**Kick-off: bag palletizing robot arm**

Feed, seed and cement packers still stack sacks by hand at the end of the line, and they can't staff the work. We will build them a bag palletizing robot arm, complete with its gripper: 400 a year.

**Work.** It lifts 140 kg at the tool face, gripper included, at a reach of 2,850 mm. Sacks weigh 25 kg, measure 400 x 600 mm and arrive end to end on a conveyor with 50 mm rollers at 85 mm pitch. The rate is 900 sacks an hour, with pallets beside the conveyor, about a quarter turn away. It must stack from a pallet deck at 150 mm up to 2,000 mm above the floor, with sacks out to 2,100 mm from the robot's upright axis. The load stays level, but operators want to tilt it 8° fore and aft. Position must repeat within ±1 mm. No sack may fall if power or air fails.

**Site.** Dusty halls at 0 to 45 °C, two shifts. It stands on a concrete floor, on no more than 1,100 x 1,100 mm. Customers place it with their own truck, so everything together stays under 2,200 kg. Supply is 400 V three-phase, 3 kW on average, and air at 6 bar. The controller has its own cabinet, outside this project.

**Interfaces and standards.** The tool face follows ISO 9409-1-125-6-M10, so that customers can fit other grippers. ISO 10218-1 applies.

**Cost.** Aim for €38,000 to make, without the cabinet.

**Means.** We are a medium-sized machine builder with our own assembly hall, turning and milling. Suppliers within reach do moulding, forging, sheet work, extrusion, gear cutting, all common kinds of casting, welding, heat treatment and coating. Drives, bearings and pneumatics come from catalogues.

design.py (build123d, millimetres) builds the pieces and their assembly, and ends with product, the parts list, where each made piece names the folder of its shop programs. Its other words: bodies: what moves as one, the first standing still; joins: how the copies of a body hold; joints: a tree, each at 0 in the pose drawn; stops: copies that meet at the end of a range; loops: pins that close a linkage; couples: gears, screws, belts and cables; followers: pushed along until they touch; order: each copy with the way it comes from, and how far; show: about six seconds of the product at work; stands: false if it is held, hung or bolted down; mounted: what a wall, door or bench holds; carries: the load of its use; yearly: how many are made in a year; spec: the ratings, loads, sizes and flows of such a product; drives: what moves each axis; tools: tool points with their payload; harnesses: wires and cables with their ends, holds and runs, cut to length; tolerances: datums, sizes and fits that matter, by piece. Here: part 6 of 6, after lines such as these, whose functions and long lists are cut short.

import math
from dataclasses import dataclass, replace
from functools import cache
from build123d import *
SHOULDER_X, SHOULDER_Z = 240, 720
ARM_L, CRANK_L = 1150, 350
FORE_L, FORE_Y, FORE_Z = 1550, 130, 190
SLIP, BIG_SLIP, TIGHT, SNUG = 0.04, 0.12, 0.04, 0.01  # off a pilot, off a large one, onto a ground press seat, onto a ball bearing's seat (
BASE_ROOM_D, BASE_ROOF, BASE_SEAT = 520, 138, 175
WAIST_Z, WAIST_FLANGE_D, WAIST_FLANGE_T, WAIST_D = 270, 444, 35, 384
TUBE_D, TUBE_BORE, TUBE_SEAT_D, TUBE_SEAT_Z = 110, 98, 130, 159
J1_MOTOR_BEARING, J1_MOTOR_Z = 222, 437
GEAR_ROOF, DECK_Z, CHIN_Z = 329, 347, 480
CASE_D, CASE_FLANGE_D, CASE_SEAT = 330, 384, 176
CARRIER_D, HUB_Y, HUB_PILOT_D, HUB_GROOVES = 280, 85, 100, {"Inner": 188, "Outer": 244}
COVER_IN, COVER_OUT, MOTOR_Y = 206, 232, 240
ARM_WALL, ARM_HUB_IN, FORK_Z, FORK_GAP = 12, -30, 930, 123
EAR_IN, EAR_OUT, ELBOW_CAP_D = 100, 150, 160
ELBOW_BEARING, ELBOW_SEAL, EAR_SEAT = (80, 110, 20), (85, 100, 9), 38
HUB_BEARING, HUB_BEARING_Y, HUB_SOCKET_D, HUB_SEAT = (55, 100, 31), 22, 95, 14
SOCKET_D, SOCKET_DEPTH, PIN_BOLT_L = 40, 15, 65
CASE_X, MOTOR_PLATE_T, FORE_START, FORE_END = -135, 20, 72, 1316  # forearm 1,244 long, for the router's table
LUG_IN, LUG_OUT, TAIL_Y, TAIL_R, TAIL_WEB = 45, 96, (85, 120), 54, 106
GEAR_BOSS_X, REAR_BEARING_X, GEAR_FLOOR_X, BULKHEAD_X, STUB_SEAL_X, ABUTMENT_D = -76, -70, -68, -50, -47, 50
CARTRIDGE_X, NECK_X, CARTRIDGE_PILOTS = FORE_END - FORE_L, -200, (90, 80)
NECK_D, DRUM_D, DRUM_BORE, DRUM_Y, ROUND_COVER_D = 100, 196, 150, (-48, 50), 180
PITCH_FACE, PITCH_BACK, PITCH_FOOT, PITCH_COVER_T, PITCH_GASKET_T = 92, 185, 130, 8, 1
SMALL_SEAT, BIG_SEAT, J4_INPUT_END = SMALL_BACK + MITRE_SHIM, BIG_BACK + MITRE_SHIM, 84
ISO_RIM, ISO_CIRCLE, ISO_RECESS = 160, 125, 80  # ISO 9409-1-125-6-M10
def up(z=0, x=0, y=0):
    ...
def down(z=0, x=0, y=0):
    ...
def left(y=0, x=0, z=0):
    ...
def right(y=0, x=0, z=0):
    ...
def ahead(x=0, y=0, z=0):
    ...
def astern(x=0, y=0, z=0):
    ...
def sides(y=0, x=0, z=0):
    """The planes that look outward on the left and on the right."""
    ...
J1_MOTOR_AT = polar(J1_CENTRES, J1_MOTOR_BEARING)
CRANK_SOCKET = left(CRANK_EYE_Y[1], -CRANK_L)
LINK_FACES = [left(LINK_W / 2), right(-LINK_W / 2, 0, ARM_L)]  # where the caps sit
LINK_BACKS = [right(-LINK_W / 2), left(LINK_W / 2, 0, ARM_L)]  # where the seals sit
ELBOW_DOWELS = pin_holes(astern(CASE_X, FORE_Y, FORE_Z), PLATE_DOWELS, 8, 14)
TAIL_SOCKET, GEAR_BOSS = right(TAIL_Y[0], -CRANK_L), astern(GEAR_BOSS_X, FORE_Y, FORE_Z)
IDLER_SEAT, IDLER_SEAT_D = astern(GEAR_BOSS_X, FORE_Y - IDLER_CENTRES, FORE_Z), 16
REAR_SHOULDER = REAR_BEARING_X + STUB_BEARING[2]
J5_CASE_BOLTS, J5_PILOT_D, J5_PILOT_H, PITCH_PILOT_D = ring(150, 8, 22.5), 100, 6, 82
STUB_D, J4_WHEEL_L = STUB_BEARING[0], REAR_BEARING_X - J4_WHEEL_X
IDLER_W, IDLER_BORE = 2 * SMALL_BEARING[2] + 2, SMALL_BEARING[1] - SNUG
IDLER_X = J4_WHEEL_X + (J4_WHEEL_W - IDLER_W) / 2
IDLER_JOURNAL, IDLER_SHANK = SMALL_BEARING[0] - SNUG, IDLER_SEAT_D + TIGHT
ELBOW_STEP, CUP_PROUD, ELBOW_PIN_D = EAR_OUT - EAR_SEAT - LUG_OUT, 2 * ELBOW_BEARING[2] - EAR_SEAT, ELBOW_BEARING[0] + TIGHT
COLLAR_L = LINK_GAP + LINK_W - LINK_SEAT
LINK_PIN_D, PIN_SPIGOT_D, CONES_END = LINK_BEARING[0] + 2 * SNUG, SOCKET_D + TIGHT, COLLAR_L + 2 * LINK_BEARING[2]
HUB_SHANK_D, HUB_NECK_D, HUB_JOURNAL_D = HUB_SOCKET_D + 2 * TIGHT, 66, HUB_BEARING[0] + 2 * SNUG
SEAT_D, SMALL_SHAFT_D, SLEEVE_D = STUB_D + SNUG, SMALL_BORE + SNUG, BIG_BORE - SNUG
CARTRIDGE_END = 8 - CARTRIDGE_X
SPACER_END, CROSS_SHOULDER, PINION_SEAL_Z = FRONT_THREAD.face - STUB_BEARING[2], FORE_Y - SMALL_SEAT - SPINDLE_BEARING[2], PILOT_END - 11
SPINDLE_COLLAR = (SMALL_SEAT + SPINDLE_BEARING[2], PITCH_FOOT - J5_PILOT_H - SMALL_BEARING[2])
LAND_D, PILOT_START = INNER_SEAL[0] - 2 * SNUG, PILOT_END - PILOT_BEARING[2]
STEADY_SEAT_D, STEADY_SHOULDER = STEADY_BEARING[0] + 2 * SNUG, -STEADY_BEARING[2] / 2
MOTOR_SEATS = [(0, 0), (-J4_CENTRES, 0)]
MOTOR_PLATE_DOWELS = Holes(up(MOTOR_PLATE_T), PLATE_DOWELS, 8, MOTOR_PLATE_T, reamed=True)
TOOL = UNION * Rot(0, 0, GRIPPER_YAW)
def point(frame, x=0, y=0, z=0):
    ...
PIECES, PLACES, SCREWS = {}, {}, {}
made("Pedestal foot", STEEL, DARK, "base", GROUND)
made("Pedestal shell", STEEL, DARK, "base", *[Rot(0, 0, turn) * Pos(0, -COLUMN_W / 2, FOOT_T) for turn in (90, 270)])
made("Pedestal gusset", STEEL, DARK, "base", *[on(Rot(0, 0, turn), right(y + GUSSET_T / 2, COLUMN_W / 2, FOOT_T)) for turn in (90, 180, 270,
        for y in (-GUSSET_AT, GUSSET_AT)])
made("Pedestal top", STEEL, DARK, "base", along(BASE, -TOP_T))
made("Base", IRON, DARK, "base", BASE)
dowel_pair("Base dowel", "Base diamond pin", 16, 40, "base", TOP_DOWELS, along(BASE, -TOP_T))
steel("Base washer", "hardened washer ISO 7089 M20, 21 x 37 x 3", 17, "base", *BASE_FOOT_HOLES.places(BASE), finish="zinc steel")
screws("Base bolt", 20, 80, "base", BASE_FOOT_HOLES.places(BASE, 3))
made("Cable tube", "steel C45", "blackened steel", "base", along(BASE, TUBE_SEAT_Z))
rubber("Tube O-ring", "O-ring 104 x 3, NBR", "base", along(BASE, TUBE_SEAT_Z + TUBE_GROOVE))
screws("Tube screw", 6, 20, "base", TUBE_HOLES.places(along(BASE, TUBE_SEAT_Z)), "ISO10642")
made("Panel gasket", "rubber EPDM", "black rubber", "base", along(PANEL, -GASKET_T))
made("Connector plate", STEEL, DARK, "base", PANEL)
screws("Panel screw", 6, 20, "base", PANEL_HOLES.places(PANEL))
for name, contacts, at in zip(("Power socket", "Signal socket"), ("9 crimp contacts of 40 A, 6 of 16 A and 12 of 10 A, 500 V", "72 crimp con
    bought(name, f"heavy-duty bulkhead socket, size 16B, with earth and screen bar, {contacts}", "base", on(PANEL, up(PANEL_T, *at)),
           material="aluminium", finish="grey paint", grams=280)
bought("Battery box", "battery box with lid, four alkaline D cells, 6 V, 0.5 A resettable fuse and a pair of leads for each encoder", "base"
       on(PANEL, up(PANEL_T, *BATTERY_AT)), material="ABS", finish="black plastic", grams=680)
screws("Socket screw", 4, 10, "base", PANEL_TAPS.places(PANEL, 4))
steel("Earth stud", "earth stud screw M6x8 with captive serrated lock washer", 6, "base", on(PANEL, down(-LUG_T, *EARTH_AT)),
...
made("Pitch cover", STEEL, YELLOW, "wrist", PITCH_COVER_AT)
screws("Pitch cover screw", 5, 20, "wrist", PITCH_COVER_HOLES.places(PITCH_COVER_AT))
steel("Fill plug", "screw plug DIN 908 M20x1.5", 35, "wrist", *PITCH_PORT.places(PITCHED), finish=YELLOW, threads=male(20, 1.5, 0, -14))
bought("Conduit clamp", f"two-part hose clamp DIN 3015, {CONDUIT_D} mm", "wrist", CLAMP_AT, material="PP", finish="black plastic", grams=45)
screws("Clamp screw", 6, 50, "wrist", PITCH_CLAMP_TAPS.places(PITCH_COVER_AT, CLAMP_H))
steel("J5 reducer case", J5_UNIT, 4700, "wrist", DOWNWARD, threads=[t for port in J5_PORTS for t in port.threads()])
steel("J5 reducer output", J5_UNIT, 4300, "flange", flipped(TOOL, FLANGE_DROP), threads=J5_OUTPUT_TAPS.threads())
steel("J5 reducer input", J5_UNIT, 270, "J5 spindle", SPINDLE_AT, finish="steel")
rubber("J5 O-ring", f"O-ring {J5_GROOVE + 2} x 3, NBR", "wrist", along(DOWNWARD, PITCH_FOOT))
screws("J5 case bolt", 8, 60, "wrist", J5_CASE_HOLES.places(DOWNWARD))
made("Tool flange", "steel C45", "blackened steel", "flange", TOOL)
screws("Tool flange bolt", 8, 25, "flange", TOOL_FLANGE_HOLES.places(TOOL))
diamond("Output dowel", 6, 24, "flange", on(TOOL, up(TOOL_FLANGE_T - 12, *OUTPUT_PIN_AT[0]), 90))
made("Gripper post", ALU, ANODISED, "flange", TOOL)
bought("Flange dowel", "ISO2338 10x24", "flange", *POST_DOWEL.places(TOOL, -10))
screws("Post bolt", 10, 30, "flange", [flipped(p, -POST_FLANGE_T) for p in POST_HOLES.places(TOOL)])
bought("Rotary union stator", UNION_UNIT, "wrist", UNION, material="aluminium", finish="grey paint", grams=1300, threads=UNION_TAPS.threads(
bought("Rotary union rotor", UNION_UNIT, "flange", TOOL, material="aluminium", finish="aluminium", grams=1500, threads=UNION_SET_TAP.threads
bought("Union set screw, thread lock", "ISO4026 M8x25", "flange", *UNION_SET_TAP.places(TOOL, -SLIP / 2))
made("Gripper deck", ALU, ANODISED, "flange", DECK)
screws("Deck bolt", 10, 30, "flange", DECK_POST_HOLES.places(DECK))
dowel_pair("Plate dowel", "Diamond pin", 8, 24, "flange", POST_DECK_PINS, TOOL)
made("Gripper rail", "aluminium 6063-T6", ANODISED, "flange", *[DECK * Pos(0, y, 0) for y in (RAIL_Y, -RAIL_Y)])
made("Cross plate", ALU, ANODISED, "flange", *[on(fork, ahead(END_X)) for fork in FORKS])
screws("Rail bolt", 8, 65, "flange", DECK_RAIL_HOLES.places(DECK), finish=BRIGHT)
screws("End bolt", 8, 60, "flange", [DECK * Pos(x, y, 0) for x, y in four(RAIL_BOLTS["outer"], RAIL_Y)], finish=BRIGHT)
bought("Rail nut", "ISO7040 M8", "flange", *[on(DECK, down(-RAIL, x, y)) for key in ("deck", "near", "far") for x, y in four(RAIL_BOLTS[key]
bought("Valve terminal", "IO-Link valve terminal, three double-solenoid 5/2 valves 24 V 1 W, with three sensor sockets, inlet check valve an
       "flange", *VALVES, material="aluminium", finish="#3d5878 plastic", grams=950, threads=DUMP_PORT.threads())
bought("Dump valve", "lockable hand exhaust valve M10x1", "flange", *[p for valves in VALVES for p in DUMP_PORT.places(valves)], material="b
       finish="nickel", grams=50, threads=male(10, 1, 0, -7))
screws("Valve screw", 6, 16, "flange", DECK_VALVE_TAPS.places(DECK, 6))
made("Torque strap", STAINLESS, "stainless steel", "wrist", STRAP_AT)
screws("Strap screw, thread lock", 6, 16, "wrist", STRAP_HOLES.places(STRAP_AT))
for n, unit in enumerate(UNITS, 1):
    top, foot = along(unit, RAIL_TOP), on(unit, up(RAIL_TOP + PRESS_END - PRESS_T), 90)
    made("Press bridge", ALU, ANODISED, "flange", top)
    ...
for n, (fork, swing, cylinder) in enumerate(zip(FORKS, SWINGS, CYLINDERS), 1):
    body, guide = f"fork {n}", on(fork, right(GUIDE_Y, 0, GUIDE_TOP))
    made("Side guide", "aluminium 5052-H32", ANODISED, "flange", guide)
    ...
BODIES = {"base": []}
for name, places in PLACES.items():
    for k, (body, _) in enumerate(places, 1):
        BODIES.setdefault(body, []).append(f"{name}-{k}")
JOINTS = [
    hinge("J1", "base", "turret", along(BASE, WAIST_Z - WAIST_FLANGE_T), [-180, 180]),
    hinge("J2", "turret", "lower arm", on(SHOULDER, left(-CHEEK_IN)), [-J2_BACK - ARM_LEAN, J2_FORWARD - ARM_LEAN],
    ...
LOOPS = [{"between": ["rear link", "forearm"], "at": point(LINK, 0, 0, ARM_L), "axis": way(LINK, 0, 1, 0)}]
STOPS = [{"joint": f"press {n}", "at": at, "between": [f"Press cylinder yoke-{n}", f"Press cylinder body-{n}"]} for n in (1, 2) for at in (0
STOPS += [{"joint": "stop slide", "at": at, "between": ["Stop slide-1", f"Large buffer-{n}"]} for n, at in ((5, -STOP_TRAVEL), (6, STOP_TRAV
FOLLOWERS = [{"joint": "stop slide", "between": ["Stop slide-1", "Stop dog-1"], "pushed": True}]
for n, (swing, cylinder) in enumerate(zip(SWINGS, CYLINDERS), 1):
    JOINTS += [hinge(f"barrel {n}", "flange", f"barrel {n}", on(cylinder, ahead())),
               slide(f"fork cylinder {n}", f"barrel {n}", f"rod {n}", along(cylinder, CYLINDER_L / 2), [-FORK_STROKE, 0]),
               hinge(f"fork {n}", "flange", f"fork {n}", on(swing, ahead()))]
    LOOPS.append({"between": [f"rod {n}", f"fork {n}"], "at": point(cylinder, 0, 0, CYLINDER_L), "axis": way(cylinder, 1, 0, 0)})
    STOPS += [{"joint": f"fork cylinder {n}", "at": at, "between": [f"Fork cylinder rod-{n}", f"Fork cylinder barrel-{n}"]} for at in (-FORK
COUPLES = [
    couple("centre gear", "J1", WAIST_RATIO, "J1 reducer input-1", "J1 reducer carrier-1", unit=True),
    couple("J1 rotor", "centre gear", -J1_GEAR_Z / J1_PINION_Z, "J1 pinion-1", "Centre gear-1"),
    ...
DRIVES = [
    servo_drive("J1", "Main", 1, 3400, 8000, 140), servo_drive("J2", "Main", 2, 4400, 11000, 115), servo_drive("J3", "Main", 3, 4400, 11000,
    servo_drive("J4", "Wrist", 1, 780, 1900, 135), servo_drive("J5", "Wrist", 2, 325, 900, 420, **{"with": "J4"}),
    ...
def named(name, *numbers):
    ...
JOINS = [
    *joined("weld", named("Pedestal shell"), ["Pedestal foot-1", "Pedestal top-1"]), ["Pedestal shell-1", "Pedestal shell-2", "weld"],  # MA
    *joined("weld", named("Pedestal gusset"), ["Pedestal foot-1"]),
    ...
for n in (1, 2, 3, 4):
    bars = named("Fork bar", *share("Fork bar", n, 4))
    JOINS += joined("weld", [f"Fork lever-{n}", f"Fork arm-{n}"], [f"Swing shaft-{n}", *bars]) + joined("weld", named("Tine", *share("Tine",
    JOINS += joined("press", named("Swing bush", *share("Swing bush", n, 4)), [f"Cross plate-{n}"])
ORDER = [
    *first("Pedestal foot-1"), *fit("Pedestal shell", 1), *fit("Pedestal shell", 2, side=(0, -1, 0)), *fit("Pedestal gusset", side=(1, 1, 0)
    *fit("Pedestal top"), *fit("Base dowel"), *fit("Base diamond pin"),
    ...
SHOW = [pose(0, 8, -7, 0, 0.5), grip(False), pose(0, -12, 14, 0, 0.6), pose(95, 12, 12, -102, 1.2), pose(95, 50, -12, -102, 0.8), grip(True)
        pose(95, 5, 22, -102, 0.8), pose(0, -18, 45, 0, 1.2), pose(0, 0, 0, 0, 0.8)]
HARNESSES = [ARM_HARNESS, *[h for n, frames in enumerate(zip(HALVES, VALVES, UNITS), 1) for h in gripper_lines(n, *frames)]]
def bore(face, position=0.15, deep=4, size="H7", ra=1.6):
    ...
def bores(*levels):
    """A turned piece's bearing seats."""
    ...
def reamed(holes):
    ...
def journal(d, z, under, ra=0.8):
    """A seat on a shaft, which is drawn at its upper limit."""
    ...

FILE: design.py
TOLERANCES = {
    "Base": [bore(up(BASE_SEAT)), bore(up(TUBE_SEAT_Z))],
    "Turret": [bore(down(WAIST_Z), 0.08), bore(up(J1_MOTOR_Z, *J1_MOTOR_AT), 0.08), bore(down(GEAR_ROOF), size="H8"),
               *[bore(face, 0.08) for face in sides(CASE_SEAT, SHOULDER_X, SHOULDER_Z)]],
    "Shoulder cover": [bore(down(COVER_IN)), bore(up(MOTOR_Y))],
    "Lower arm": [bore(right(-HUB_Y)), bore(right(HUB_SEAT - HUB_Y)),  # pilot and socket are bored from one place of the spindle
                  *[bore(face, deep=deep, size=size) for face in sides(EAR_OUT, 0, ARM_L) for deep, size in ((4, "H7"), (EAR_SEAT + 4, "H8"))]],
    "Crank": [bore(left(HUB_Y)), bore(CRANK_SOCKET)],
    "Rear link": [*[bore(face) for face in LINK_FACES], *[bore(face, size="H8") for face in LINK_BACKS]],
    # The idler's pin keeps 0.01 to 0.04 of its press, and each of its meshes 0.08 or more of backlash.
    "Elbow housing": [*[bore(face) for face in (*sides(LUG_OUT), TAIL_SOCKET, ahead(FORE_START, FORE_Y, FORE_Z))], *reamed(ELBOW_DOWELS),
                      bore(astern(REAR_BEARING_X, FORE_Y, FORE_Z), 0.05), bore(IDLER_SEAT, 0.05), bore(astern(REAR_SHOULDER, FORE_Y, FORE_Z), size="H8")],
    "Motor plate": [*[bore(up(MOTOR_PLATE_T, *at), 0.05) for at in MOTOR_SEATS], *reamed(MOTOR_PLATE_DOWELS)],
    "Forearm": [bore(astern(FORE_START), 0.2), bore(ahead(FORE_END), 0.2)],
    "Wrist body": [bore(right(DRUM_Y[0])), bore(astern(NECK_X))],
    "Pitch housing": [bore(left(-PITCH_FACE)), *[bore(down(-z, 0, -FORE_Y), 0.05) for z in (PITCH_FOOT, PITCH_FOOT - J5_PILOT_H, SPINDLE_COLLAR[0])]],
    "Bearing cartridge": [*bores(BIG_SEAT + 6, SPACER_END + 6), journal(CARTRIDGE_PILOTS[0] - SLIP, CARTRIDGE_END - 4, 0.035, 1.6),
                          journal(CARTRIDGE_PILOTS[1] - SLIP, -NECK_X - 5, 0.03, 1.6)],
    "Steady ring": bores(0),
    "J4 idler": [bore(up(z), 0.03, 0, [-0.016, 0], 0.8) for z in (5, IDLER_W - 5)],
    "Idler pin": [journal(IDLER_SHANK, BULKHEAD_X - 10, 0.011), journal(IDLER_JOURNAL, IDLER_X + 10, 0.011)],
    "Hub journal": [journal(HUB_SHANK_D, ARM_HUB_IN - 20, 0.022), journal(HUB_JOURNAL_D, HUB_BEARING_Y + 10, 0.019)],
    "Elbow pin": [journal(ELBOW_PIN_D, ELBOW_STEP + 10, 0.019)],
    "Link pin": [journal(PIN_SPIGOT_D, -SOCKET_DEPTH / 2, 0.011), journal(LINK_PIN_D, COLLAR_L + 10, 0.016)],
    "Rear stub": [journal(SEAT_D, REAR_BEARING_X + 6, 0.011)],
    "Tube coupler": [*bores(0), journal(STEADY_SEAT_D, 0, 0.018)],
    "Front stub": [*bores(SMALL_SEAT + 5, PILOT_START + 3), journal(SEAT_D, BIG_SEAT + 6, 0.011), journal(STUB_D, SPACER_END + 6, 0.011)],
    "Cross sleeve": [*bores(SMALL_SEAT + 5, CROSS_SHOULDER + 5), journal(SLEEVE_D, BIG_SEAT + 6, 0.016)],
    **{name: [journal(SMALL_SHAFT_D, z + 4, 0.008) for z in seats]
       for name, seats in (("Pinion shaft", [SMALL_SEAT]), ("Cross shaft", [SMALL_SEAT, CROSS_SHOULDER]), ("J5 spindle", [SMALL_SEAT, SPINDLE_COLLAR[1]]))},
}

product = {
    "name": "Five-axis bag palletizing robot arm",
    "yearly": 400,
    "pieces": PIECES,
    "bodies": BODIES,
    "joints": JOINTS,
    "loops": LOOPS,
    "stops": STOPS,
    "followers": FOLLOWERS,
    "couples": COUPLES,
    "drives": DRIVES,
    "joins": JOINS,
    "order": ORDER,
    "harnesses": HARNESSES,
    "tolerances": {name: {"general": "ISO 2768-mK", "features": bores} for name, bores in TOLERANCES.items()},
    "show": SHOW,
    "tools": [{"on": "Tool flange-1", "at": point(TOOL), "payload_kg": 140}],  # the gripper counts toward these, not on top of them
    "carries": [{"on": named("Tine"), "newtons": 500}],  # two sacks of 25 kg; with the gripper, 139 of the 140 kg
    "stands": False,
    "mounted": ["Pedestal foot-1"],  # on eight M20 anchors, which belong to the floor
    "spec": {"grams": 1954000, "watts": 3000, "volts": 400, "mates": [["Tool flange-1", f"PCD {ISO_CIRCLE}"]]},
}
